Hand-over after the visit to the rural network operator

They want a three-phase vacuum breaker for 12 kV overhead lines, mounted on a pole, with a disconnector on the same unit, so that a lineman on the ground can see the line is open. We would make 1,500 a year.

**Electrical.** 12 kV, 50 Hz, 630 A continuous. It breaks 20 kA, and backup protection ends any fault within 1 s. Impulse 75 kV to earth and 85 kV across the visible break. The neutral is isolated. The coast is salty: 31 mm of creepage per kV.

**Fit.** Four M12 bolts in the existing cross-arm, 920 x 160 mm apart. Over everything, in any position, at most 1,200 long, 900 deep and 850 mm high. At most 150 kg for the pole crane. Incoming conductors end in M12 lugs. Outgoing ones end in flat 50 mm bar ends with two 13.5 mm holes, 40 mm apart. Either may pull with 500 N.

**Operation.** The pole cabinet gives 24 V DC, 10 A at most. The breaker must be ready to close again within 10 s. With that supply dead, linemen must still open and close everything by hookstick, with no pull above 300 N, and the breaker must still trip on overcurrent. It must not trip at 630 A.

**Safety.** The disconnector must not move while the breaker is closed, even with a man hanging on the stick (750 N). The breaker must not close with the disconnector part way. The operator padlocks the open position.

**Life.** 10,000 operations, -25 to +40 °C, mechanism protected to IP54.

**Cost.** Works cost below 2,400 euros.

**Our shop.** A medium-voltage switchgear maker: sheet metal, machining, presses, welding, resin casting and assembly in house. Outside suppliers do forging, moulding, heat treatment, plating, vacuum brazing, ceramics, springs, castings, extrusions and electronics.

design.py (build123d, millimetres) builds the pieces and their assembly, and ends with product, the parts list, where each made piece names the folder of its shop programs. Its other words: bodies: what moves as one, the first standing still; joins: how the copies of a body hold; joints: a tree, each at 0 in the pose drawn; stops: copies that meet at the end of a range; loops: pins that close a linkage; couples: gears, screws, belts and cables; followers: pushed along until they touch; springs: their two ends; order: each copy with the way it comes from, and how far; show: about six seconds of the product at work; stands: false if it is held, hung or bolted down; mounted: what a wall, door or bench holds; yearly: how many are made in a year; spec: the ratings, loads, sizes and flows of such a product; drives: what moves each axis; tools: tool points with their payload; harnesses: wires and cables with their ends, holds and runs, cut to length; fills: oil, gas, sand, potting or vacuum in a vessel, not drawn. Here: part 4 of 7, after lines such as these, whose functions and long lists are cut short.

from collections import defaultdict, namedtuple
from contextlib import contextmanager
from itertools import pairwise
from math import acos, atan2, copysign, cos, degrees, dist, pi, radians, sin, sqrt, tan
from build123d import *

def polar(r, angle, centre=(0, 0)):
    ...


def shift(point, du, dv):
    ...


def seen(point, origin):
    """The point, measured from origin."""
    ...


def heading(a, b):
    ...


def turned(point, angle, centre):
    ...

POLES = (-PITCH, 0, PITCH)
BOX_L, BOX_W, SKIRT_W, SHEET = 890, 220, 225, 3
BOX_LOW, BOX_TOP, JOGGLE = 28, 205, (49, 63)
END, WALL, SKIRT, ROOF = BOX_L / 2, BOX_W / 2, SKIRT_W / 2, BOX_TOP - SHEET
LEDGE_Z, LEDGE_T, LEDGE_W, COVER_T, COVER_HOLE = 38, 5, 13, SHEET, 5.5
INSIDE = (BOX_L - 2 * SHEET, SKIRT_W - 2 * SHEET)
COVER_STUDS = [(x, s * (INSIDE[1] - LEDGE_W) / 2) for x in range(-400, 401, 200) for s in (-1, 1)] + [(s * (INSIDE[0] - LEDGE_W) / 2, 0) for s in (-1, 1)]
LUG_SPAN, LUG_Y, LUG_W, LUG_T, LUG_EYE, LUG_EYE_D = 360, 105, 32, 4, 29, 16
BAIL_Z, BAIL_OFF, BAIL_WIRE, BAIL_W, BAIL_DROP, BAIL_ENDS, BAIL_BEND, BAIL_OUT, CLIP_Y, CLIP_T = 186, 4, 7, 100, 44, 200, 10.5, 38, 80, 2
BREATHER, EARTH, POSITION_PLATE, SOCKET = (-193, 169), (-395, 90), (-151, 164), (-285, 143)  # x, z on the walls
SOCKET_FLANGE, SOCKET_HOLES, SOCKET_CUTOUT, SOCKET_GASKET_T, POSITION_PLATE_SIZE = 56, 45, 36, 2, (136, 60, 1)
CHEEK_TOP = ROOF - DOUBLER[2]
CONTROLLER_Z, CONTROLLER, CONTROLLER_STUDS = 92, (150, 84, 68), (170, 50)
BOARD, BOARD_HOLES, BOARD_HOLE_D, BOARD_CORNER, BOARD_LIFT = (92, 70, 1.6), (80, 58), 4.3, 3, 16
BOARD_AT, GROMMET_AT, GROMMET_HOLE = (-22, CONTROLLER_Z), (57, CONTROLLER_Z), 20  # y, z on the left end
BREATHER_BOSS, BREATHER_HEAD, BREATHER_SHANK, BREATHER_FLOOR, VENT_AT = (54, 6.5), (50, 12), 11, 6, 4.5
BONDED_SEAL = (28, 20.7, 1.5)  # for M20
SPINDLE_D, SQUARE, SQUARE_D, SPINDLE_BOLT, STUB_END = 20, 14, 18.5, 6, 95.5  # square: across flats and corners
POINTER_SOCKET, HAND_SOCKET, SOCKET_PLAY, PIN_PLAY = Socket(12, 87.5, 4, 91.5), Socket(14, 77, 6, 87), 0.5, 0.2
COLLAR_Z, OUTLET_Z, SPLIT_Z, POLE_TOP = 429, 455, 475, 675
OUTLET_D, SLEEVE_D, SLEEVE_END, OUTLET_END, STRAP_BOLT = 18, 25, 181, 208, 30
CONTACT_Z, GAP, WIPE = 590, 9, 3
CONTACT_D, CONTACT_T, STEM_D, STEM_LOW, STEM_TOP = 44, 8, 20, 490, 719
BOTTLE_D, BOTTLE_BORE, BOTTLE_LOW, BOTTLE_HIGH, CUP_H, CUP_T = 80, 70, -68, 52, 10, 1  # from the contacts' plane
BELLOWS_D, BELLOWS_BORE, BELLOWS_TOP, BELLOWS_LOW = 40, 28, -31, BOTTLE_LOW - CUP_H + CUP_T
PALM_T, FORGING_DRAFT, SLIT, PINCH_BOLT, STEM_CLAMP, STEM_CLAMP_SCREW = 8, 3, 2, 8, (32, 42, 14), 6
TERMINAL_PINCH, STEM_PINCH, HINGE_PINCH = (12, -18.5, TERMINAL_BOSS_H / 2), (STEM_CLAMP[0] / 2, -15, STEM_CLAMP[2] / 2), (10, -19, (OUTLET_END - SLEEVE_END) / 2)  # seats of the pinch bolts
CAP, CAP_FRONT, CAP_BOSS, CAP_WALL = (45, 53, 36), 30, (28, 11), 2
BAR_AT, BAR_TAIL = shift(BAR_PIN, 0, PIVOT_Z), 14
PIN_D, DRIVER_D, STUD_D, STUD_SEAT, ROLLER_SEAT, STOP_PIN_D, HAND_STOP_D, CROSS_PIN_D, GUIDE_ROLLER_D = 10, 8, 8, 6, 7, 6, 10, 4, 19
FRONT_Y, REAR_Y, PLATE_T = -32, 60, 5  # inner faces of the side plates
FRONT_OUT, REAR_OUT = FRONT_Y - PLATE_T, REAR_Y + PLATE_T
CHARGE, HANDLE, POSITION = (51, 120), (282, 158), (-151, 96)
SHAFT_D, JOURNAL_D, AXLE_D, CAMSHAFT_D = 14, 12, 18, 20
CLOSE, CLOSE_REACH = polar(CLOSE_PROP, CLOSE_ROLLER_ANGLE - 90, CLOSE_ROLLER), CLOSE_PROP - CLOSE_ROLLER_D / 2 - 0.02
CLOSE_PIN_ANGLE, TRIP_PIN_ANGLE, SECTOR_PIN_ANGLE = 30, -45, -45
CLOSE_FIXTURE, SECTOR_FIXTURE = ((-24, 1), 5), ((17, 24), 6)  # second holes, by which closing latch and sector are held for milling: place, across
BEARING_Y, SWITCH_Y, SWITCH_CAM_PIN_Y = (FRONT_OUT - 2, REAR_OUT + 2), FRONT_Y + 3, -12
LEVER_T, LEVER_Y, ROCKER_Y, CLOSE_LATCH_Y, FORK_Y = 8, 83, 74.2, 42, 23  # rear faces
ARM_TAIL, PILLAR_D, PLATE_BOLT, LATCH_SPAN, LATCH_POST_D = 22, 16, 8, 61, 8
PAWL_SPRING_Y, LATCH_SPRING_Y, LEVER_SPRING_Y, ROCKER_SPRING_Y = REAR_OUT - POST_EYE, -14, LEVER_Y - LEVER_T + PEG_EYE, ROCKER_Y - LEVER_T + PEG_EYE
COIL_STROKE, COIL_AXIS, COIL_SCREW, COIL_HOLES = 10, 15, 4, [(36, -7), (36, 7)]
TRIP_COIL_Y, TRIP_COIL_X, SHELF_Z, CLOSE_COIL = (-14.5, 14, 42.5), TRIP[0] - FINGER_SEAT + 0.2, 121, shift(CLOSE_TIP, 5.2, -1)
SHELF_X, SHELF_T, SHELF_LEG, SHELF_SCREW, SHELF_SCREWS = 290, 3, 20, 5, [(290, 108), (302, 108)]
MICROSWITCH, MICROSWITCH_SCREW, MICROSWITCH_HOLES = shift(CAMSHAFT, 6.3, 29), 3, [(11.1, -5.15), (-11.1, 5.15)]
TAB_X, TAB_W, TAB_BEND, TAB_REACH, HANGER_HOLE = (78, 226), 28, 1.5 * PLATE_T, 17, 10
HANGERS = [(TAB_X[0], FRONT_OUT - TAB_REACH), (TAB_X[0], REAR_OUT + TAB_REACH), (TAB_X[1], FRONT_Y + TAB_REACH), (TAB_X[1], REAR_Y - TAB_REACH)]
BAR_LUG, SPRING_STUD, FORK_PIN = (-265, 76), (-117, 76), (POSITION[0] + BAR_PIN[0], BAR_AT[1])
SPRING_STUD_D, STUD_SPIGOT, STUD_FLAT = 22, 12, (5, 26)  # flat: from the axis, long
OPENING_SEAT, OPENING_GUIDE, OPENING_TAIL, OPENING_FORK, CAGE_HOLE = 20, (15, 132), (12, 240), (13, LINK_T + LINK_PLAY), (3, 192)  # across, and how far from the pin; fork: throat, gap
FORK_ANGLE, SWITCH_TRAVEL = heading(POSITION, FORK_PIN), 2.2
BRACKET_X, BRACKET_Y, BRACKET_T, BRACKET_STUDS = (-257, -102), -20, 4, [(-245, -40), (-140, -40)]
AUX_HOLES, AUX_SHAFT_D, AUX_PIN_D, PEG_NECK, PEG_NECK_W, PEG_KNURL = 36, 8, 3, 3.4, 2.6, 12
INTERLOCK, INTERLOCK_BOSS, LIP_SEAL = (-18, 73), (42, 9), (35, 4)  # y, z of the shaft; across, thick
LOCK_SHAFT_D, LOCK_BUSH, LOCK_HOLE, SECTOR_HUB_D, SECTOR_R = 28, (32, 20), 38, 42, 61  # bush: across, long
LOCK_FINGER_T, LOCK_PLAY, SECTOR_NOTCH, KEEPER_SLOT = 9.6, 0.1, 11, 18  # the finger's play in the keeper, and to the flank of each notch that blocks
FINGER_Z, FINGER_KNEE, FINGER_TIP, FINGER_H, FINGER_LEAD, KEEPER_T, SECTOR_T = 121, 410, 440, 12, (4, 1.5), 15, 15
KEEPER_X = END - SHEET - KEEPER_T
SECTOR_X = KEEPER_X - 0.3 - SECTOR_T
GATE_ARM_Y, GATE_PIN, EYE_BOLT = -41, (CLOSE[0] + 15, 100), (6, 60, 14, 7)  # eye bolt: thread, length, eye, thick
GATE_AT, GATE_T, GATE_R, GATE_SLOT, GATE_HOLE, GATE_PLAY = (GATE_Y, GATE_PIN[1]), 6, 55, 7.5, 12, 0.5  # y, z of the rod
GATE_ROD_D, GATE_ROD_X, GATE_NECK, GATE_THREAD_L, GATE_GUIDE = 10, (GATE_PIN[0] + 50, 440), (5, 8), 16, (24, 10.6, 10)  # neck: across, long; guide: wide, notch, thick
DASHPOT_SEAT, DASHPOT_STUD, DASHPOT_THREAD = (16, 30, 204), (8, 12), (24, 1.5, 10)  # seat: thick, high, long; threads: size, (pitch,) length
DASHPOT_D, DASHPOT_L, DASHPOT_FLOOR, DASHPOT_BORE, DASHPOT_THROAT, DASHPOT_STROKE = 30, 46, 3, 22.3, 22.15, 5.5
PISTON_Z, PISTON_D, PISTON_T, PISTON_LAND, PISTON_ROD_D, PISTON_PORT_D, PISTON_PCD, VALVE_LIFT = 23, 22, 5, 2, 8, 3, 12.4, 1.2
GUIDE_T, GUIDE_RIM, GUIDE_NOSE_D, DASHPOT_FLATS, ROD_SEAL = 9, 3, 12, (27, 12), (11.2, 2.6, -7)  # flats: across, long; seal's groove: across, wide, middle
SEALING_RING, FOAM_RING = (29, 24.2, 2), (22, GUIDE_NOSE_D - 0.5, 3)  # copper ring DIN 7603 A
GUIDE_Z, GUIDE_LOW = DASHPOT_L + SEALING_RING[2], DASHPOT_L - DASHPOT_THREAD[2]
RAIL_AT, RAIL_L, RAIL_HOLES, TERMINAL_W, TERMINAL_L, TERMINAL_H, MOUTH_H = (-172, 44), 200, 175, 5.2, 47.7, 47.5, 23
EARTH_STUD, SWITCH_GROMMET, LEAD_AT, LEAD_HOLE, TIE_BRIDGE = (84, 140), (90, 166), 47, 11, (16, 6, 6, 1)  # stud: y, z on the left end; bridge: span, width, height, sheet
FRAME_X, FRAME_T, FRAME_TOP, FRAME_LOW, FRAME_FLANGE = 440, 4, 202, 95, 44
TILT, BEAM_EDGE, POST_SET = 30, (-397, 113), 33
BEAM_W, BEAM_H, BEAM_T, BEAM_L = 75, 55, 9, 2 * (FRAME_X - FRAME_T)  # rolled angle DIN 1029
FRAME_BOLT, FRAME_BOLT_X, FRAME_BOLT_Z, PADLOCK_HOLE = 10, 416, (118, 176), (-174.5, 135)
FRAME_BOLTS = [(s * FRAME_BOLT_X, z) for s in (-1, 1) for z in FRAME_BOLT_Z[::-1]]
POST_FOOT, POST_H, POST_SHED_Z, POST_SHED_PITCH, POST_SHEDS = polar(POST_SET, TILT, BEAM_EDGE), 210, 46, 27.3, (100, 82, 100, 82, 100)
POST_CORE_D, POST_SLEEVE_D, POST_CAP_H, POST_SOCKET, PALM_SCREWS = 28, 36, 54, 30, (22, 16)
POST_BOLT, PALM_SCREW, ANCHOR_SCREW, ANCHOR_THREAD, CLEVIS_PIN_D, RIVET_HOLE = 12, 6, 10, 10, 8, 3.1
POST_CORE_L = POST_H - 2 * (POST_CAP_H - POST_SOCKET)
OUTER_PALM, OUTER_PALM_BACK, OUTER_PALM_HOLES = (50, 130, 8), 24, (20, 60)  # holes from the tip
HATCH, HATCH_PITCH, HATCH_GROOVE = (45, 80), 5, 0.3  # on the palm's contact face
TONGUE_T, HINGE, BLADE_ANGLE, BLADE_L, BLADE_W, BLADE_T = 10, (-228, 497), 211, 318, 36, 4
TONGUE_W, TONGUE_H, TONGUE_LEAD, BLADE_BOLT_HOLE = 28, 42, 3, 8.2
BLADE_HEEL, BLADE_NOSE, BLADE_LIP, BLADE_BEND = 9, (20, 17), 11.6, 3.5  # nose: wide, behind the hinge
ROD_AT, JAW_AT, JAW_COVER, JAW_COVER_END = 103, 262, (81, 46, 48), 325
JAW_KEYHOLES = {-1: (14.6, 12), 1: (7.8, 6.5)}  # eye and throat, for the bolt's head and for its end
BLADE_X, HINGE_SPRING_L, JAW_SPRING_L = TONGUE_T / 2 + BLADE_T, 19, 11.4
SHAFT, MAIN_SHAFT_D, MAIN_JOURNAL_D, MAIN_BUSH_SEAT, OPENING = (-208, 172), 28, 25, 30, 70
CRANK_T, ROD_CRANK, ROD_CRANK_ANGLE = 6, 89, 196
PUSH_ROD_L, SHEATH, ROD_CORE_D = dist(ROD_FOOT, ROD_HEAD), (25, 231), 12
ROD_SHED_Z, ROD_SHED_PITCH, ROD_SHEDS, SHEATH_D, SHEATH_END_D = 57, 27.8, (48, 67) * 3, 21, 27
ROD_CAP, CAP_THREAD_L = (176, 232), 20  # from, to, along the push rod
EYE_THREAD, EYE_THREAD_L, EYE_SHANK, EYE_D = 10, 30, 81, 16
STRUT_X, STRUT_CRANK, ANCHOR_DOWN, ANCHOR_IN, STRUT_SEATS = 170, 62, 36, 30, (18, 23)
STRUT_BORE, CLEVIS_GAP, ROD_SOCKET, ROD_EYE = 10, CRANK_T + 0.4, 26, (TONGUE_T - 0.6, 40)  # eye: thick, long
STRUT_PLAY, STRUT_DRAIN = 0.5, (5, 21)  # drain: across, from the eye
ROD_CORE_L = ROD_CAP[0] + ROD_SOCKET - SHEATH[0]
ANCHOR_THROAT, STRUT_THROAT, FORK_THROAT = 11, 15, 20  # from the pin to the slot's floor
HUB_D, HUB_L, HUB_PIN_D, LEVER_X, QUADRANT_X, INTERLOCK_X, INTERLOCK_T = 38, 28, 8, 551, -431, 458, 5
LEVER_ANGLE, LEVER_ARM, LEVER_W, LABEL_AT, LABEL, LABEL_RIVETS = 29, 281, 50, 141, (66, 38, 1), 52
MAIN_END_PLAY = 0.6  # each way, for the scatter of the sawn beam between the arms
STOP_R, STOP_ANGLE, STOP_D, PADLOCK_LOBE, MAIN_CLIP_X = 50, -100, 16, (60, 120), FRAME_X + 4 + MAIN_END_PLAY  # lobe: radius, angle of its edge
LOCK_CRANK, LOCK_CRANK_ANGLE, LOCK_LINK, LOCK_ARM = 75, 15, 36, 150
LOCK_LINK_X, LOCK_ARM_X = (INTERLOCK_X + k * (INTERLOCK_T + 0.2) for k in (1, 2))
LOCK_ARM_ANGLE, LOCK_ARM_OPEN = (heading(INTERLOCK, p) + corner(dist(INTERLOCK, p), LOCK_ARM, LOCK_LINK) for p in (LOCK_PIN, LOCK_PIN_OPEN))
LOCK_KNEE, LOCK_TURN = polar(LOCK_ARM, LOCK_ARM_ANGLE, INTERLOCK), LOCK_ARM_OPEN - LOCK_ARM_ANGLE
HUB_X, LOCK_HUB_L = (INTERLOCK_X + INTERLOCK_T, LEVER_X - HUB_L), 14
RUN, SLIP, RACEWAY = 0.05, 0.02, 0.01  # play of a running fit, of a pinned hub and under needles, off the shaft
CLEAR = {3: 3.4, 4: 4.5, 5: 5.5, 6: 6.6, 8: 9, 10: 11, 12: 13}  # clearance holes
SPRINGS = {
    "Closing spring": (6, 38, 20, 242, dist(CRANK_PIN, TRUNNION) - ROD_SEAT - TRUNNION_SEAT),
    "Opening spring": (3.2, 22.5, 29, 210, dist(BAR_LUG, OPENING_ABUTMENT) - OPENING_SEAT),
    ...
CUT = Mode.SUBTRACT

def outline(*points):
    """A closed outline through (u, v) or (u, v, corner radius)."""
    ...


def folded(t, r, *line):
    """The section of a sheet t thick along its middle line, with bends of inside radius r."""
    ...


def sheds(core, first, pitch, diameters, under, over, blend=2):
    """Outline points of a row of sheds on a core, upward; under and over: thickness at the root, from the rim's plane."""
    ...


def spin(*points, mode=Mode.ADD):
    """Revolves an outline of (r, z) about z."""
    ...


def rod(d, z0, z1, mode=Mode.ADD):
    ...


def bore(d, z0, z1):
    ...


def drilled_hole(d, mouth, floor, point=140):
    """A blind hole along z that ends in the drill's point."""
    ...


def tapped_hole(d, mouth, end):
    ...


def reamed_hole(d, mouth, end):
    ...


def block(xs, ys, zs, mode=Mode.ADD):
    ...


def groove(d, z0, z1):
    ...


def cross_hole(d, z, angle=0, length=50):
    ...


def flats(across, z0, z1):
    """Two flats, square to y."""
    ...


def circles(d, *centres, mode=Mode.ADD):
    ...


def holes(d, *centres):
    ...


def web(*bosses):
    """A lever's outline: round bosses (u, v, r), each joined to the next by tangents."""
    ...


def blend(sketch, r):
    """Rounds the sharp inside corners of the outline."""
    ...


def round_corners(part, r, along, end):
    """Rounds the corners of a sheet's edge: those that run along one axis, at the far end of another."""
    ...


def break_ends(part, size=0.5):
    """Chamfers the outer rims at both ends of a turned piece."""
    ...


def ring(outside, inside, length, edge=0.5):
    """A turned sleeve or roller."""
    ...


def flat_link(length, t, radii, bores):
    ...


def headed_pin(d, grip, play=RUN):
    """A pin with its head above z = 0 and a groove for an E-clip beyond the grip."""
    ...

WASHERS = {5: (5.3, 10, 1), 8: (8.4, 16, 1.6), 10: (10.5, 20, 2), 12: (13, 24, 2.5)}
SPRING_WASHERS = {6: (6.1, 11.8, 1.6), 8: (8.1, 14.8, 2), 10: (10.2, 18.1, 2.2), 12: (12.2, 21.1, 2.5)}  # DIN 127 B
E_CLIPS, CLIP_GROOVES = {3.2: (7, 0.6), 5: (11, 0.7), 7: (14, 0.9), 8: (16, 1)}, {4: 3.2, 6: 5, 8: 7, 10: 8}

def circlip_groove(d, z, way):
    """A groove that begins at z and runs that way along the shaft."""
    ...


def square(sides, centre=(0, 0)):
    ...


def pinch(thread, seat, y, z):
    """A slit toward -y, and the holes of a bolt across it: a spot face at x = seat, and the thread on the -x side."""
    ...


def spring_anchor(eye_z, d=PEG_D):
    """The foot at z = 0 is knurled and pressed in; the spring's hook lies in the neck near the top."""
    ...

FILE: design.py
def make_latch_post():
    return spring_anchor(LATCH_SPRING_Y - FRONT_OUT, LATCH_POST_D)


def make_coil_shelf():
    """Its top lies on z = 0."""
    mid = SHELF_T / 2
    with BuildPart() as part:
        extrude(Plane.YZ * folded(SHELF_T, SHELF_T, (FRONT_Y + mid, -SHELF_LEG), (FRONT_Y + mid, -mid), (REAR_Y - mid, -mid), (REAR_Y - mid, -SHELF_LEG)), 18, both=True)
        round_corners(part, 3, Axis.Y, -Axis.Z)
        with Locations(*[(TRIP_COIL_X + u - SHELF_X, y + v) for y in TRIP_COIL_Y for u, v in COIL_HOLES]):
            bore(CLEAR[4], -SHELF_T, 0)
        with Locations(*[(TRIP_COIL_X + LEAD_AT - SHELF_X, y) for y in TRIP_COIL_Y]):
            bore(LEAD_HOLE, -SHELF_T, 0)
            block((0, 20), (-LEAD_HOLE / 2, LEAD_HOLE / 2), (-SHELF_T, 0), CUT)  # open, to lay the leads in
        with BuildSketch(Plane.XZ):
            circles(CLEAR[SHELF_SCREW], *[seen(p, (SHELF_X, SHELF_Z)) for p in SHELF_SCREWS])
        extrude(amount=REAR_Y, both=True, mode=CUT)
    return part.part


def make_switch_pad():
    with BuildPart() as part:
        with BuildSketch():
            RectangleRounded(34, 19, 2)
            holes(CLEAR[MICROSWITCH_SCREW], *MICROSWITCH_HOLES)
        extrude(amount=SWITCH_Y - FRONT_Y)
    return part.part


def make_switch_bracket():
    """Origin on the position shaft's axis; it carries the auxiliary switch and the opening spring's stud."""
    x0, x1 = (x - POSITION[0] for x in BRACKET_X)
    top, mid = ROOF - POSITION[1], BRACKET_T / 2
    with BuildPart() as part:
        extrude(Plane.YZ.offset(x0) * folded(BRACKET_T, BRACKET_T, (-34, mid), (top - mid, mid), (top - mid, 34)), x1 - x0)
        round_corners(part, 4, Axis.Z, -Axis.Y)
        round_corners(part, 4, Axis.Y, Axis.Z)
        with BuildSketch():
            Circle(AUX_SHAFT_D / 2 + 1)
            circles(STUD_SPIGOT, seen(SPRING_STUD, POSITION))
            circles(CLEAR[4], *square((AUX_HOLES, AUX_HOLES)))
        extrude(amount=BRACKET_T, mode=CUT)
        with Locations(*[Plane((x - POSITION[0], top, BRACKET_Y - y), z_dir=(0, -1, 0)) for x, y in BRACKET_STUDS]):
            bore(HANGER_HOLE, 0, BRACKET_T)
    return part.part


def make_spring_stud():
    """The opening spring bears on the flat, and its rod slides through the hole."""
    flat, long = STUD_FLAT
    with BuildPart() as part:
        rod(STUD_SPIGOT - 0.2, -BRACKET_T, 0)
        rod(SPRING_STUD_D, 0, long / 2 - BRACKET_Y)
        break_ends(part, 0.8)
        block((-SPRING_STUD_D, -flat), (-SPRING_STUD_D, SPRING_STUD_D), (-BRACKET_Y - long / 2, long / 2 - BRACKET_Y), CUT)
        cross_hole(CLEAR[OPENING_TAIL[0]], -BRACKET_Y)
    return part.part


def make_opening_rod():
    """Its fork is pinned to the drive bar at z = 0. For fitting, a pin in the tail's hole cages the spring against the stud."""
    with BuildPart() as part:
        rod(2 * BLADE_X, -9, OPENING_SEAT - 3)
        rod(SPRINGS["Opening spring"][1], OPENING_SEAT - 3, OPENING_SEAT)
        for d, end in (OPENING_GUIDE, OPENING_TAIL):
            rod(d, OPENING_SEAT, end)
        break_ends(part, 1)
        clevis(*OPENING_FORK)
        cross_hole(*CAGE_HOLE)
    return part.part


def make_eye_bolt():
    """DIN 444 B. Origin in the eye; the shank points to -z."""
    d, length, eye_d, thick = EYE_BOLT
    with BuildPart() as part:
        rod(d, -length, -d)
        with BuildSketch(Plane.XZ):
            Circle(eye_d / 2)
            Circle(d / 2, mode=CUT)
        extrude(amount=thick / 2, both=True)
    return part.part


def make_position_shaft():
    mouth = BRACKET_Y + 2
    with BuildPart() as part:
        rod(SHAFT_D - SLIP, mouth, POINTER_SOCKET.mouth - 0.5)
        rod(POINTER_SOCKET.d - RUN, mouth, STUB_END)
        break_ends(part)
        reamed_hole(AUX_SHAFT_D, mouth, mouth + 14)
        cross_hole(AUX_PIN_D, mouth + 6)
        cross_hole(CROSS_PIN_D, FORK_Y - LEVER_T / 2, 90 - FORK_ANGLE)
        cross_hole(POINTER_SOCKET.pin, POINTER_SOCKET.pin_y, 90 - FORK_ANGLE)
    return part.part


def make_position_fork():
    reach = dist(POSITION, FORK_PIN)
    with BuildPart() as part:
        with BuildSketch():
            web((0, 0, 12), (reach, 0, 10))
            holes(SHAFT_D, (0, 0))
            with Locations((reach + 5, 0)):
                SlotCenterToCenter(16, DRIVER_D + 0.2, mode=CUT)
        extrude(amount=LEVER_T)
        cross_hole(CROSS_PIN_D, LEVER_T / 2, 90)
    return part.part


def make_interlock_shaft():
    """z runs outward from the sector's inner face. The arm's hub is pinned on it with the blades home and the finger in its notch."""
    arm = LOCK_ARM_X - SECTOR_X
    with BuildPart() as part:
        rod(LOCK_SHAFT_D - RUN, -1, arm + INTERLOCK_T)
        break_ends(part, 1)
        cross_hole(HUB_PIN_D, SECTOR_T / 2, SECTOR_PIN_ANGLE)
        cross_hole(HUB_PIN_D, arm - LOCK_HUB_L / 2, LOCK_ARM_ANGLE - 90)
    return part.part


def make_interlock_sector():
    """One notch faces the bar's finger with the blades closed, the other with the blades open; the tooth between them lies close to it."""
    finger, aside = seen((0, FINGER_Z), INTERLOCK), (SECTOR_NOTCH - LOCK_FINGER_T) / 2 - LOCK_PLAY
    way = heading((0, 0), finger)
    with BuildPart() as part:
        with BuildSketch() as sketch:
            Polygon((0, 0), polar(90, way - LOCK_TURN - 20), polar(90, way + 22), align=None)
            Circle(SECTOR_R, mode=Mode.INTERSECT)
            Circle(SECTOR_HUB_D / 2)
            blend(sketch, 6)
            holes(LOCK_SHAFT_D, (0, 0))
            holes(SECTOR_FIXTURE[1], SECTOR_FIXTURE[0])
            for turn, side in ((0, -1), (-LOCK_TURN, 1)):
                with Locations(turned(shift(finger, side * aside, 5), turn, (0, 0))):
                    SlotCenterToCenter(30, SECTOR_NOTCH, 90 + turn, mode=CUT)
        extrude(amount=SECTOR_T)
        cross_hole(HUB_PIN_D, SECTOR_T / 2, SECTOR_PIN_ANGLE)
    return part.part


def make_interlock_gate():
    """Turns with the sector. The gate rod's neck lies in its slot, and the rod's head passes only the holes at both ends: with the blades part way, the closing shaft can't turn."""
    closed = seen(GATE_AT, INTERLOCK)
    r, way = dist((0, 0), closed), heading((0, 0), closed)
    with BuildPart() as part:
        with BuildSketch() as sketch:
            Polygon((0, 0), polar(2 * GATE_R, way - LOCK_TURN - 16), polar(2 * GATE_R, way + 16), align=None)
            Circle(GATE_R, mode=Mode.INTERSECT)
            fillet(sketch.vertices().sort_by_distance((0, 0, 0))[1:], 3)
            Circle(SECTOR_HUB_D / 2)
            blend(sketch, 4)
            holes(LOCK_SHAFT_D + 0.3, (0, 0))
            with BuildLine(mode=Mode.PRIVATE):
                track = CenterArc((0, 0), r, way, -LOCK_TURN)
            SlotArc(track, GATE_SLOT, mode=CUT)
            holes(GATE_HOLE, track @ 0, track @ 1)
        extrude(amount=GATE_T)
    return part.part


def make_gate_rod():
    """z is the box's x. The eye bolt in its end sets the play between its head and the gate."""
    (start, end), (neck, long), head = GATE_ROD_X, GATE_NECK, SECTOR_X + GATE_PLAY
    with BuildPart() as part:
        rod(GATE_ROD_D, start, end)
        break_ends(part, 1)
        groove(neck, head - long, head)
        tapped_hole(EYE_BOLT[0], start, start + GATE_THREAD_L)
    return part.part


def make_gate_guide():
    """A cradle in which the rod's end lies, in line with the gate's holes; origin on the rod's axis."""
    wide, notch, thick = GATE_GUIDE
    with BuildPart() as part:
        with BuildSketch():
            add(outline((-wide / 2, -12, 3), (wide / 2, -12, 3), (wide / 2, 7, 3), (-wide / 2, 7, 3)))
            SlotCenterPoint((0, notch), (0, (notch - GATE_ROD_D) / 2 - SLIP), notch, mode=CUT)
        extrude(amount=thick)
    return part.part


def make_gate_arm():
    """On the closing shaft; it draws the gate rod as the shaft turns."""
    pin = seen(GATE_PIN, CLOSE)
    with BuildPart() as part:
        with BuildSketch():
            web((0, 0, 11), (*pin, 8))
            holes(JOURNAL_D, (0, 0))
            holes(EYE_BOLT[0], pin)
        extrude(amount=LEVER_T)
        cross_hole(CROSS_PIN_D, LEVER_T / 2, CLOSE_PIN_ANGLE, 26)
    return part.part


# ---------------------------------------------------------------- disconnector
def frame_arm(stop_hole):
    """Origin on the shaft's axis, on the outer face; three flanges turn to -z."""
    knee = (BEAM_EDGE[0] + (FRAME_TOP - BEAM_EDGE[1]) / tan(radians(TILT)), FRAME_TOP)
    nose = (BEAM_EDGE[0] + (BEAM_EDGE[1] - FRAME_LOW) * tan(radians(TILT)), FRAME_LOW)
    nose, heel, top, knee, edge = (seen(p, SHAFT) for p in (nose, (-WALL, FRAME_LOW), (-WALL, FRAME_TOP), knee, BEAM_EDGE))
    bend = 2 * FRAME_T
    flanges = [(heel, top, 0, bend + 1), (top, knee, bend + 1, 2.5), (knee, edge, 2.5, BEAM_W + 0.5)]  # from, to, and how far short of each
    with BuildPart() as part:
        with BuildSketch():
            Polygon(nose, heel, top, knee, edge, align=None)
            for a, b, *_ in flanges:
                with Locations(Location(a, heading(a, b))):
                    Rectangle(dist(a, b) - (BEAM_W - FRAME_T if b == edge else 0), bend, align=Align.MIN, mode=CUT)
            holes(MAIN_BUSH_SEAT, (0, 0))
            holes(18, seen(PADLOCK_HOLE, SHAFT))
            if stop_hole:
                holes(STOP_D, polar(STOP_R, STOP_ANGLE))
        extrude(amount=-FRAME_T)
        for a, b, start, short in flanges:
            way = heading(a, b)
            across = Plane((*polar(start, way, a), 0), x_dir=(*polar(1, way + 90), 0), z_dir=(*polar(1, way), 0))
            extrude(across * folded(FRAME_T, FRAME_T, (bend + 1, -FRAME_T / 2), (FRAME_T / 2, -FRAME_T / 2), (FRAME_T / 2, -FRAME_FLANGE)), dist(a, b) - start - short)
        with Locations(*[Plane((*seen((-WALL, z), SHAFT), FRAME_BOLT_X - FRAME_X), z_dir=(-1, 0, 0)) for z in FRAME_BOLT_Z]):
            bore(CLEAR[FRAME_BOLT], 0, FRAME_T)
    return part.part


def make_right_frame_arm():
    return frame_arm(False)


def make_left_frame_arm():
    with BuildPart() as part:
        add(frame_arm(True))
        mirror(about=Plane.XY, mode=Mode.REPLACE)
    return part.part


def make_frame_beam():
    """An angle along z; its outer corner lies on the axis, and the posts stand on y = 0."""
    with BuildPart() as part:
        extrude(outline((0, 0), (0, -BEAM_H), (BEAM_T, -BEAM_H), (BEAM_T, -BEAM_T), (BEAM_W, -BEAM_T), (BEAM_W, 0)), BEAM_L / 2, both=True)
        with Locations(*[Plane((POST_SET, 0, x), z_dir=(0, -1, 0)) for x in POLES]):
            bore(CLEAR[POST_BOLT], 0, BEAM_T)
        with Locations(*[Plane((0, -ANCHOR_DOWN, s * STRUT_X), z_dir=(1, 0, 0)) for s in (-1, 1)]):
            bore(CLEAR[ANCHOR_SCREW], 0, BEAM_T)
    return part.part


def make_main_shaft():
    shoulder = FRAME_X - 8 - MAIN_END_PLAY
    with BuildPart() as part:
        rod(MAIN_SHAFT_D, -shoulder, shoulder)
        rod(MAIN_JOURNAL_D - 0.1, -FRAME_X - 9, LEVER_X - 1)
        break_ends(part, 1)
        for way in (-1, 1):
            circlip_groove(MAIN_JOURNAL_D, way * MAIN_CLIP_X, way)
        for x in HUB_X:
            cross_hole(HUB_PIN_D, x + HUB_L / 2, 90)
    return part.part


def make_shaft_bush():
    with BuildPart() as part:
        rod(MAIN_BUSH_SEAT + 0.06, -8, 0)
        rod(36, 0, 4)
        break_ends(part)
        bore(MAIN_JOURNAL_D, -8, 4)
    return part.part


def make_rod_crank():
    return flat_link(ROD_CRANK, CRANK_T, (20, 11), (MAIN_SHAFT_D + 0.2, CLEVIS_PIN_D))


def make_strut_crank():
    return flat_link(STRUT_CRANK, CRANK_T, (20, 11), (MAIN_SHAFT_D + 0.2, CLEVIS_PIN_D))


def pinned_hub(outside, inside, length):
    with BuildPart() as part:
        add(ring(outside, inside, length, 1))
        cross_hole(HUB_PIN_D, length / 2, 90)
    return part.part


def make_shaft_hub():
    return pinned_hub(HUB_D, MAIN_JOURNAL_D, HUB_L)


def make_stop_quadrant():
    """Its slot ends the shaft's travel both ways. With the blades open, its lobe has just cleared a padlock's room in the arm's hole"""
    reach, edge = PADLOCK_LOBE
    with BuildPart() as part:
        with BuildSketch() as sketch:
            Polygon((0, 0), polar(2 * reach, OPENING), polar(2 * reach, edge), align=None)
            Circle(reach, mode=Mode.INTERSECT)
            fillet(sketch.vertices().sort_by_distance((*polar(reach, edge), 0))[0], 2)
            for turn in (0, OPENING):
                web((0, 0, 23), (*polar(STOP_R, turn), STOP_D))
            with BuildLine(mode=Mode.PRIVATE):
                track = CenterArc((0, 0), STOP_R, 0, OPENING)
            SlotArc(track, 2 * STOP_D)
            Polygon((0, 0), polar(STOP_R, 0), polar(STOP_R, OPENING), align=None)
            SlotArc(track, STOP_D + 0.1, mode=CUT)
            holes(MAIN_SHAFT_D + 0.2, (0, 0))
        extrude(amount=CRANK_T)
    return part.part


def make_stop_pin():
    with BuildPart() as part:
        rod(STOP_D - 0.1, 0, FRAME_X + QUADRANT_X + CRANK_T + 3)
        break_ends(part)
    return part.part


def make_operating_lever():
    half = LEVER_W / 2
    with BuildPart() as part:
        with BuildSketch():
            SlotCenterToCenter(2 * LEVER_ARM, LEVER_W)
            for s in (-1, 1):
                holes(36, (s * LEVER_ARM, 0))
                add(outline((s * 176, half + 2), (s * 241, -15, 12), (s * 233, half + 2)), mode=CUT)  # notch for the hookstick
                holes(RIVET_HOLE, *[(s * LABEL_AT + u * LABEL_RIVETS / 2, 0) for u in (-1, 1)])
        extrude(amount=CRANK_T)
    return part.part


def make_lever_label():
    with BuildPart() as part:
        with BuildSketch():
            RectangleRounded(*LABEL[:2], 1)
            holes(RIVET_HOLE, (-LABEL_RIVETS / 2, 0), (LABEL_RIVETS / 2, 0))
        extrude(amount=LABEL[2])
    return part.part


def make_interlock_crank():
    return flat_link(LOCK_CRANK, INTERLOCK_T, (21, 10), (MAIN_JOURNAL_D + 0.2, CLEVIS_PIN_D))


def make_interlock_link():
    return flat_link(LOCK_LINK, INTERLOCK_T, (10, 10), (CLEVIS_PIN_D, CLEVIS_PIN_D))


def make_interlock_arm():
    return flat_link(LOCK_ARM, INTERLOCK_T, (INTERLOCK_BOSS[0] / 2, 10), (LOCK_SHAFT_D + 0.2, CLEVIS_PIN_D))


def make_interlock_hub():
    """It also keeps the lip seal in its boss, and the weather off it."""
    return pinned_hub(INTERLOCK_BOSS[0], LOCK_SHAFT_D, LOCK_HUB_L)


def make_interlock_pin():
    return headed_pin(CLEVIS_PIN_D, 2 * INTERLOCK_T + 0.4)


def make_clevis_pin():
    return headed_pin(CLEVIS_PIN_D, 2 * BLADE_X + 0.2)


def clevis(throat, gap=CLEVIS_GAP):
    """A slot for a crank, square to x, and the hole of its pin at z = 0."""
    block((-gap / 2, gap / 2), (-15, 15), (-15, throat), CUT)
    cross_hole(CLEVIS_PIN_D, 0)


def eye(t, z0, z1):
    """Two flats square to x, and the hole of a pin at z = 0."""
    with Locations(Rot(Z=90)):
        flats(t, z0, z1)
    cross_hole(CLEVIS_PIN_D, 0)


def make_strut_anchor():
    foot = ANCHOR_IN - BEAM_T
    with BuildPart() as part:
        rod(2 * BLADE_X, -8, foot)
        break_ends(part, 1)
        clevis(ANCHOR_THROAT)
        tapped_hole(ANCHOR_SCREW, foot, foot - ANCHOR_THREAD)
    return part.part


def make_strut_tube():
    """Rain leaves by the cross hole at the bore's floor."""
    seat = STRUT_SEATS[0]
    with BuildPart() as part:
        spin((0, -8), (8, -8, 5), (8, seat - 3), (14, seat - 3), (14, seat), (8, seat), (8, 74, 1), (0, 74))
        eye(CRANK_T, -8, seat - 3)
        drilled_hole(STRUT_BORE, 74, seat)
        cross_hole(*STRUT_DRAIN, 90)
    return part.part


def make_strut_rod():
    seat = STRUT_SEATS[1]
    with BuildPart() as part:
        rod(2 * BLADE_X, -9, seat - 3)
        rod(28, seat - 3, seat)
        rod(STRUT_BORE - STRUT_PLAY, seat, 82)
        break_ends(part, 1)
        clevis(STRUT_THROAT)
    return part.part


def post_cap(mode=Mode.ADD, face=0, way=1):
    """An end fitting's outside: a flange of 48, and the sleeve that is crimped on the core."""
    sleeve = POST_SLEEVE_D / 2
    spin(*[(r, face + way * z) for r, z in ((0, 0), (23, 0), (24, 1), (24, 11), (sleeve, 11), (sleeve, POST_CAP_H - 1), (sleeve - 1, POST_CAP_H), (0, POST_CAP_H))], mode=mode)


def make_post_foot():
    with BuildPart() as part:
        post_cap()
        bore(POST_CORE_D, POST_CAP_H - POST_SOCKET, POST_CAP_H)
        tapped_hole(POST_BOLT, 0, 16.5)
    return part.part


def make_post_head():
    with BuildPart() as part:
        post_cap()
        bore(POST_CORE_D, POST_CAP_H - POST_SOCKET, POST_CAP_H)
        with GridLocations(*PALM_SCREWS, 2, 2):
            tapped_hole(PALM_SCREW, 0, 9.5)
    return part.part


def make_post_core():
    with BuildPart() as part:
        rod(POST_CORE_D, 0, POST_CORE_L)
    return part.part


def make_post_sheath():
    row = sheds(42, POST_SHED_Z, POST_SHED_PITCH, POST_SHEDS, 0.5, 9, 3)
    with BuildPart() as part:
        spin((0, 11), (24, 11), (24, row[0][1], 3), *row[1:-1], (23, row[-1][1], 3), (23, POST_H - 11), (0, POST_H - 11))
        bore(POST_CORE_D, 0, POST_H)
        post_cap(CUT)
        post_cap(CUT, POST_H, -1)
    return part.part


def palm_hatch():
    """The crossed grooves that bite through the oxide on a lug, each from end to end."""
    wide, long = HATCH
    low = OUTER_PALM_BACK - OUTER_PALM[1] + (OUTER_PALM[0] - wide) / 2
    starts = range(HATCH_PITCH - wide, long, HATCH_PITCH)
    return [[(side * (v - start - wide / 2), low + v) for v in (max(start, 0), min(start + wide, long))] for side in (1, -1) for start in starts[::side]]


def outer_palm_blank():
    """Bar end 50."""
    wide, long, t = OUTER_PALM
    tip = OUTER_PALM_BACK - long
    with BuildPart() as part:
        with BuildSketch():
            with Locations((0, tip + long / 2)):
                RectangleRounded(wide, long, 2)
            holes(13.5, *[(0, tip + v) for v in OUTER_PALM_HOLES])
            holes(CLEAR[PALM_SCREW], *square(PALM_SCREWS))
            Rectangle(TONGUE_T + 0.1, 20.1, mode=CUT)
        extrude(amount=t)
    return part.part


def make_outer_palm():
    with BuildPart() as part:
        add(outer_palm_blank())
        with BuildSketch(Plane.XY.offset(OUTER_PALM[2])):
            for a, b in palm_hatch():
                with Locations(a):
                    Rectangle(dist(a, b), HATCH_GROOVE, heading(a, b), (Align.MIN, Align.CENTER))
        extrude(amount=-HATCH_GROOVE, mode=CUT)
    return part.part


def make_contact_tongue(lead=TONGUE_LEAD):
    half = [(10, -OUTER_PALM[2]), (10, 0), (TONGUE_W / 2, 0), (TONGUE_W / 2, TONGUE_H)]
    with BuildPart() as part:
        extrude(Plane.YZ * outline(*half, *[(-u, v) for u, v in half[::-1]]), TONGUE_T / 2, both=True)
        if lead:
            chamfer(part.edges().filter_by(Axis.Y).group_by(Axis.Z)[-1], lead)  # lead-in for the blades
    return part.part


def hinge_forging():
    length, hinge = OUTLET_END - SLEEVE_END, (HINGE[1] - OUTLET_Z, -HINGE[0] - SLEEVE_END)
    with BuildPart() as part:
        with BuildSketch() as section:
            Circle(14.5)
            add(outline((-11, 0), (-11, -30), (11, -30), (11, 0)))
            blend(section, 3)
        extrude(amount=length)
        extrude(Plane.YZ * outline((-27.5, 0, 3), (16, 0), (16, length), (-27.5, length, 3)), 15, both=True, taper=FORGING_DRAFT, mode=Mode.INTERSECT)
        with BuildSketch(Plane.YZ):
            web((12, length / 2, length / 2 - 1), (*hinge, 17))
        extrude(amount=TONGUE_T / 2, both=True, taper=FORGING_DRAFT)
    return part.part


def make_hinge_clamp():
    """Pinched on the outlet rod, which runs along z to its end at the clamp's outer face; the tongue carries the blades."""
    length = OUTLET_END - SLEEVE_END
    with BuildPart() as part:
        add(hinge_forging())
        with Locations((0, HINGE[1] - OUTLET_Z)):
            cross_hole(BLADE_BOLT_HOLE, -HINGE[0] - SLEEVE_END)
        bore(OUTLET_D, 0, 2 * length)
        pinch(PINCH_BOLT, *HINGE_PINCH)
    return part.part

def make_blade():
    """A channel whose web ends in a round nose; hinge at the origin, contact face on z = 0."""
    side, (wide, nose) = (BLADE_W - BLADE_T) / 2, BLADE_NOSE
    section = folded(BLADE_T, BLADE_BEND, (-side, BLADE_LIP), (-side, BLADE_T / 2), (side, BLADE_T / 2), (side, BLADE_LIP))
    with BuildPart() as part:
        extrude(Plane.YZ.offset(-BLADE_HEEL) * section, BLADE_HEEL + BLADE_L)
        with BuildSketch():
            with BuildLine():
                arc = ThreePointArc((-BLADE_HEEL, wide / 2), (-nose, 0), (-BLADE_HEEL, -wide / 2))
                Line(arc @ 1, arc @ 0)
            make_face()
        extrude(amount=BLADE_T)
        with Locations((0, 0), (JAW_AT, 0)):
            bore(BLADE_BOLT_HOLE, 0, BLADE_T)
        with Locations((ROD_AT, 0)):
            bore(CLEVIS_PIN_D, 0, BLADE_T)
    return part.part


def make_blade_spacer():
    return ring(14, BLADE_BOLT_HOLE, TONGUE_T - 0.4)


def make_jaw_cover():
    """Origin on the jaw bolt, over whose head and end it snaps; open toward the hinge (-x) and toward the post (+y)."""
    long, high, wide = JAW_COVER
    end, low = JAW_COVER_END - JAW_AT, 12
    with BuildPart() as part:
        block((end - long, end), (low - high, low), (-wide / 2, wide / 2))
        fillet(part.edges().filter_by(lambda e: e.center().Y < low - 1 and e.center().X > end - long + 1), 2)
        block((end - long, end - CAP_WALL), (low - high + CAP_WALL, low), (CAP_WALL - wide / 2, wide / 2 - CAP_WALL), CUT)
        for side, (eye_d, throat) in JAW_KEYHOLES.items():
            with BuildSketch():
                Circle(eye_d / 2)
                Rectangle(throat, low, align=(Align.CENTER, Align.MIN))
            extrude(amount=side * wide, mode=CUT)
    return part.part


def make_rod_fork():
    with BuildPart() as part:
        rod(2 * BLADE_X, -9, SHEATH[0] + ROD_SOCKET)
        break_ends(part, 1)
        clevis(FORK_THROAT)
        bore(ROD_CORE_D, SHEATH[0], SHEATH[0] + ROD_SOCKET)
    return part.part


def make_rod_cap():
    """Crimped on the core under the sheath, and tapped for the eye."""
    mouth, top = ROD_CAP
    with BuildPart() as part:
        rod(2 * BLADE_X, mouth, top)
        break_ends(part, 1)
        bore(ROD_CORE_D, mouth, mouth + ROD_SOCKET)
        tapped_hole(EYE_THREAD, top, top - CAP_THREAD_L)
    return part.part


def make_rod_eye():
    """The eye lies at z = 0. Its thread sets how deep the blades close on the tongue."""
    r, head = EYE_THREAD / 2, EYE_D / 2
    with BuildPart() as part:
        spin((0, -EYE_SHANK), (r - 1, -EYE_SHANK), (r, 1 - EYE_SHANK), (r, -2 * head), (head, -1.5 * head), (head, head, 5), (0, head))
        eye(ROD_EYE[0], -ROD_EYE[1], head)
    return part.part


def make_rod_core():
    with BuildPart() as part:
        rod(ROD_CORE_D, 0, ROD_CORE_L)
    return part.part


def make_rod_sheath():
    (low, high), r = SHEATH, SHEATH_END_D / 2
    fork, cap = low + ROD_SOCKET, ROD_CAP[0]
    row = sheds(SHEATH_D, ROD_SHED_Z, ROD_SHED_PITCH, ROD_SHEDS, 1, 6)
    with BuildPart() as part:
        spin((BLADE_X, low), (r, low, 1), (r, row[0][1], 2), *row[1:-5], (r, row[-5][1], 2), (r, row[-4][1], 2), *row[-3:-1], (r, row[-1][1], 2), (r, high, 1),
             (BLADE_X, high), (BLADE_X, cap + 1), (BLADE_X - 1, cap), (ROD_CORE_D / 2, cap), (ROD_CORE_D / 2, fork), (BLADE_X - 1, fork), (BLADE_X, fork - 1))
    return part.part


# ---------------------------------------------------------------- places, bodies, joins and order of assembly
UP, DOWN, LEFT, RIGHT, FRONT, REAR = Vector(0, 0, 1), Vector(0, 0, -1), Vector(-1, 0, 0), Vector(1, 0, 0), Vector(0, -1, 0), Vector(0, 1, 0)
PHASES = ("left", "middle", "right")
LEDGE_TOP, LEDGE_TIES, TIE_PITCH = LEDGE_Z + LEDGE_T, INSIDE[1] / 2 - LEDGE_W + 3.5, 133
TIE_POINTS = {  # the seat of each bridge, the way it faces, and the way the wires run
    "roof by the rail": ((-85, -45, ROOF), DOWN, FRONT),
    "roof at the left A": ((-266, -76, ROOF), DOWN, REAR),
    "roof at the left C": ((-248, -80, ROOF), DOWN, REAR),
    "front wall A": ((-280, SHEET - WALL, 135), REAR, UP),
    "front wall C": ((-255, SHEET - WALL, 120), REAR, UP),
    "front wall": ((-10, SHEET - WALL, 160), REAR, RIGHT),
    "rear wall by the rail": ((-85, WALL - SHEET, 130), FRONT, DOWN),
    "rear wall by the socket": ((-245, WALL - SHEET, 140), FRONT, DOWN),
    "rear wall at the left": ((-365, WALL - SHEET, CONTROLLER_Z), FRONT, LEFT),
    **{f"rear ledge {k}": ((x, LEDGE_TIES, LEDGE_TOP), UP, RIGHT) for k, x in enumerate((20, 168, 230), 1)},
    **{f"front ledge {k + 1}": ((300 - k * TIE_PITCH, -LEDGE_TIES, LEDGE_TOP), UP, LEFT) for k in range(5)},
}
places, bodies, joins, springs = defaultdict(list), defaultdict(list, frame=[]), [], []
order = []
benches = [order]


def facing(origin, z_dir, x_dir=None):
    return Plane(origin, x_dir=x_dir, z_dir=z_dir).location


def xz(point, y=0):
    return Vector(point[0], y, point[1])


def yz(point, x=0):
    return Vector(x, *point)


def to_front(point, y, angle=0):
    return facing(xz(point, y), FRONT, xz(polar(1, angle)))


def to_rear(point, y, angle=0):
    return facing(xz(point, y), REAR, xz(polar(1, angle)))


def to_right(point, x, angle=0):
    return facing(yz(point, x), RIGHT, yz(polar(1, angle)))


def to_left(point, x, angle=0):
    return facing(yz(point, x), LEFT, yz(polar(1, angle)))


def hanging(x, y, z):
    return facing((x, y, z), DOWN, RIGHT)


def pinch_seat(clamp, x, y, z):
    return clamp * to_right((y, z), x, 90)


def copy(piece, place, body="frame", **joined):
    """Places a copy and returns its name; weld="Box shell-1" and the like join it to others."""
    places[piece].append(place)
    name = f"{piece}-{len(places[piece])}"
    bodies[body].append(name)
    for how, others in joined.items():
        joins.extend([name, other, how] for other in ([others] if isinstance(others, str) else others))
    return name


def put(names, *moves, **how):
    """A step of the order; the moves lead from the place outward."""
    if len(moves) == 1:
        how |= {"from": moves[0].normalized(), "travel": moves[0].length}
    elif moves:
        how["path"] = moves
    benches[-1].append({"put": [names] if isinstance(names, str) else names, **how})


def fit(piece, place, *moves, body="frame", **joined):
    """Places a copy and puts it on in a step of its own. A number is a move along the copy's own z."""
    name = copy(piece, place, body, **joined)
    put(name, *[m if isinstance(m, Vector) else place.z_axis.direction * m for m in moves])
    return name


@contextmanager
def group(name, *moves):
    """What is built aside, and then put on as one."""
    benches.append([])
    yield
    steps = benches.pop()
    benches[-1].append({"group": name, "steps": steps})
    put(f"@{name}", *moves)


def washered(d, place, moves, plain, locked):
    """Lays a plain washer, a split one or both, and gives the place on top of them."""
    for piece, sizes in [("Washer", WASHERS)] * plain + [("Split washer", SPRING_WASHERS)] * locked:
        fit(f"{piece} M{d}", place, *moves)
        place = place * Pos(Z=sizes[d][2])
    return place


def bolted(d, length, place, *moves, plain=True, locked=True):
    fit(f"Bolt M{d}x{length}", washered(d, place, (length + 5, *moves), plain, locked), length + 2, *moves)


def nutted(d, place, *moves):
    fit(f"Nut M{d}", washered(d, place, moves, True, True), *moves)


def pinned(pin, d, grip, place, *moves, body="frame"):
    """A headed pin and its E-clip, which comes from the pin's -x."""
    name = fit(pin, place, grip + 6, *moves, body=body)
    fit(f"E-clip {CLIP_GROOVES[d]}", place * Pos(Z=-grip - E_CLIPS[CLIP_GROOVES[d]][1]), place.x_axis.direction * -14, -10, *moves, body=body)
    return name


def cross_pinned(size, centre, way, body, hub, *moves):
    fit(f"Spring pin {size}", facing(centre, way), 26, *moves, body=body, press=hub)


def cast_round(inserts, piece, place, body="frame"):
    """The inserts stand in the mould, and the resin is poured round them."""
    put(inserts)
    casting = copy(piece, place, body, overmould=inserts)
    put(casting, in_place="poured")
    return casting


def sprung(piece, start, end, inset=(0, 0), hooks=None):
    """A spring between two (body, point); its ends lie so far short of them. hooks: a way across it, in their plane."""
    way = (end[1] - start[1]).normalized()
    a, b = start[1] + way * inset[0], end[1] - way * inset[1]
    name = copy(piece, facing(a, way, hooks), start[0])
    springs.append({"copy": name, "from": [start[0], a], "to": [end[0], b]})
    return name


def return_spring(start, end, y, *moves, piece="Return spring"):
    """Hooked round the necks of two pegs."""
    across, reach = xz(polar(1, heading(start[1], end[1]) + 90)), (PEG_NECK + SPRINGS[piece][0]) / 2
    put(sprung(piece, (start[0], xz(start[1], y)), (end[0], xz(end[1], y)), (-reach, -reach), across), *moves)


def weld_box():
    shell = fit("Box shell", Pos())
    for x in POLES:
        fit("Roof doubler", Pos(x, 0, CHEEK_TOP), -180, weld=shell)
    for x, y in HANGERS + BRACKET_STUDS:
        fit("Weld stud M8x16", hanging(x, y, ROOF), 200, weld=shell)
    for s in (-1, 1):
        fit("Weld stud M4x8", hanging(*shift(RAIL_AT, s * RAIL_HOLES / 2, 0), ROOF), 200, weld=shell)
    for p in FRAME_BOLTS:
        fit("Frame boss", to_rear(p, -WALL), 20, DOWN * 170, weld=shell)
    ledge = fit("Ledge", Pos(Z=LEDGE_Z), -30, weld=shell)
    put([copy("Weld stud M4x10", hanging(*p, LEDGE_Z), weld=ledge) for p in COVER_STUDS], DOWN * 30)
    with group("right end", RIGHT * 40):
        right = fit("Right end plate", Pos(X=END), weld=[shell, ledge])
        keeper = fit("Interlock keeper", to_right(INTERLOCK, KEEPER_X), -20, weld=right)
        fit("Gate guide", to_right(GATE_AT, KEEPER_X - GATE_GUIDE[2]), -20, weld=keeper)
    with group("left end", LEFT * 40):
        left = fit("Left end plate", Pos(X=-END) * Rot(Z=180), weld=[shell, ledge])
        fit("Dashpot seat", to_right((0, BAR_AT[1]), SHEET - END), 20, weld=left)
    for turn in (0, 180):
        for s in (-1, 1):
            fit("Lifting lug", Rot(Z=turn) * Pos(s * LUG_SPAN / 2, LUG_Y, BOX_TOP), 30, weld=shell)
    for plate, turn, out, body in ((right, 0, BAIL_OUT, "right bail"), (left, 180, 0, "left bail")):
        fit("Bail", Rot(Z=turn) * Pos(END + BAIL_OFF, 0, BAIL_Z) * Rot(Y=-out), Vector(*polar(30, turn)), body=body)
        for s in (-1, 1):
            fit("Bail clip", Rot(Z=turn) * Pos(END, s * CLIP_Y, BAIL_Z), Vector(*polar(30, turn)), weld=plate)
    fit("Interlock boss", to_right(INTERLOCK, END), 20, weld=right)
    fit("Breather boss", to_front(BREATHER, -WALL), 20, weld=shell)
    fit("Earth boss", to_rear(EARTH, WALL), 20, weld=shell)
    fit("Position plate", to_rear(POSITION_PLATE, WALL), 20, weld=shell)
    for p in square((SOCKET_HOLES, SOCKET_HOLES), SOCKET):
        fit("Weld stud M4x12", to_rear(p, WALL), 20, weld=shell)
    for p in square(CONTROLLER_STUDS, (0, CONTROLLER_Z)):
        fit("Weld stud M5x16", to_left(p, -END), 20, weld=left)
    for p in square(BOARD_HOLES, BOARD_AT):
        fit("Weld stud M4x8", to_left(p, -END), 20, weld=left)
    fit("Weld stud M8x16", to_right(EARTH_STUD, SHEET - END), 25, DOWN * 140, weld=left)
    for seat, normal, along in TIE_POINTS.values():
        fit("Tie bridge", facing(seat, normal, along), normal * (20 if normal == DOWN else 10), Vector(0, -seat[1], 0), DOWN * 190, weld=ledge if normal == UP else shell)
    fit("Interlock bush", to_right(INTERLOCK, KEEPER_X), 40, press="Interlock boss-1")
    with group("breather", FRONT * 20):
        seat = to_front(BREATHER, -WALL - BREATHER_BOSS[1], 180)
        cap = fit("Breather cap", seat * Pos(Z=BONDED_SEAL[2]))
        fit("Bonded seal", seat, -20)
        fit("Breather filter", to_front(BREATHER, SHEET - WALL), -10, press=cap)
    fit("Grommet", to_left(GROMMET_AT, -END), 20)


def in_dashpot(z):
    return to_right((0, BAR_AT[1]), SHEET - END + DASHPOT_SEAT[0] + z)


def build_dashpot():
    """Filled upright, and shut between two spanners; its stud goes into the seat with locking compound."""
    valve = PISTON_Z - VALVE_LIFT - WASHERS[PISTON_ROD_D][2]
    with group("dashpot", RIGHT * 20, DOWN * 80):
        fit("Dashpot cylinder", in_dashpot(0))
        put(sprung("Dashpot spring", ("frame", in_dashpot(DASHPOT_FLOOR).position), ("dashpot piston", in_dashpot(PISTON_Z).position)), RIGHT * 60)
        with group("dashpot piston", RIGHT * 40):
            fit("Dashpot piston", in_dashpot(PISTON_Z), body="dashpot piston")
            fit("Washer M8", in_dashpot(valve), -10, body="dashpot piston")  # the valve: it floats on the piston, and is listed with it
            fit("E-clip 7", in_dashpot(valve - E_CLIPS[7][1]), FRONT * 14, -10, body="dashpot piston")
        with group("dashpot guide", RIGHT * 45):
            guide = fit("Dashpot guide", in_dashpot(GUIDE_Z))
            fit("O-ring 8x2", in_dashpot(GUIDE_Z + ROD_SEAL[2]), 20)
            fit("Sealing ring", in_dashpot(DASHPOT_L), -30)
            for k in (1, 2):
                fit("Foam ring", in_dashpot(GUIDE_LOW - k * FOAM_RING[2]), -15, press=guide)


def build_interrupter(x, phase):
    plane, moving = Pos(x, 0, CONTACT_Z), f"{phase} contact"
    with group(f"{phase} interrupter", UP * 40):
        envelope = fit("Envelope", plane)
        fit("Vapour shield", plane, 90, braze=envelope)
        with group(f"{phase} fixed end", UP * 70):
            fixed = fit("Fixed stem", plane)
            lid = fit("End cup", plane * Pos(Z=BOTTLE_HIGH), -70, braze=[fixed, envelope])
            fit("End shield", plane * Pos(Z=BOTTLE_HIGH), -70, braze=lid)
            fit("Fixed contact", plane, -20, braze=fixed)
        with group(f"{phase} moving end", DOWN * 90):
            stem = fit("Moving stem", plane, body=moving)
            fit("Moving contact", plane, 20, body=moving, braze=stem)
            fit("Bellows shield", plane * Pos(Z=BELLOWS_TOP), -80, body=moving, braze=stem)
            bellows = sprung("Bellows", ("frame", Vector(x, 0, CONTACT_Z + BELLOWS_LOW)), (moving, Vector(x, 0, CONTACT_Z + BELLOWS_TOP)))
            put(bellows, DOWN * 80)
            with group(f"{phase} lower cup", DOWN * 40):
                cup = fit("End cup", hanging(x, 0, CONTACT_Z + BOTTLE_LOW), braze=[envelope, bellows])
                fit("End shield", hanging(x, 0, CONTACT_Z + BOTTLE_LOW), -20, braze=cup)
        cushion = copy("Cushion", plane, overmould=[envelope, lid, fixed])
        put(cushion, in_place="poured")
        fit("Stem guide", plane * Pos(Z=BOTTLE_LOW - CUP_H), -50, glue=cup)
        fit("Stem clamp", Pos(x, 0, STEM_LOW), -20, body=moving, clamp=stem)
        fit("Screw M6x30", pinch_seat(Pos(x, 0, STEM_LOW), *STEM_PINCH), 40, body=moving)
    return cushion
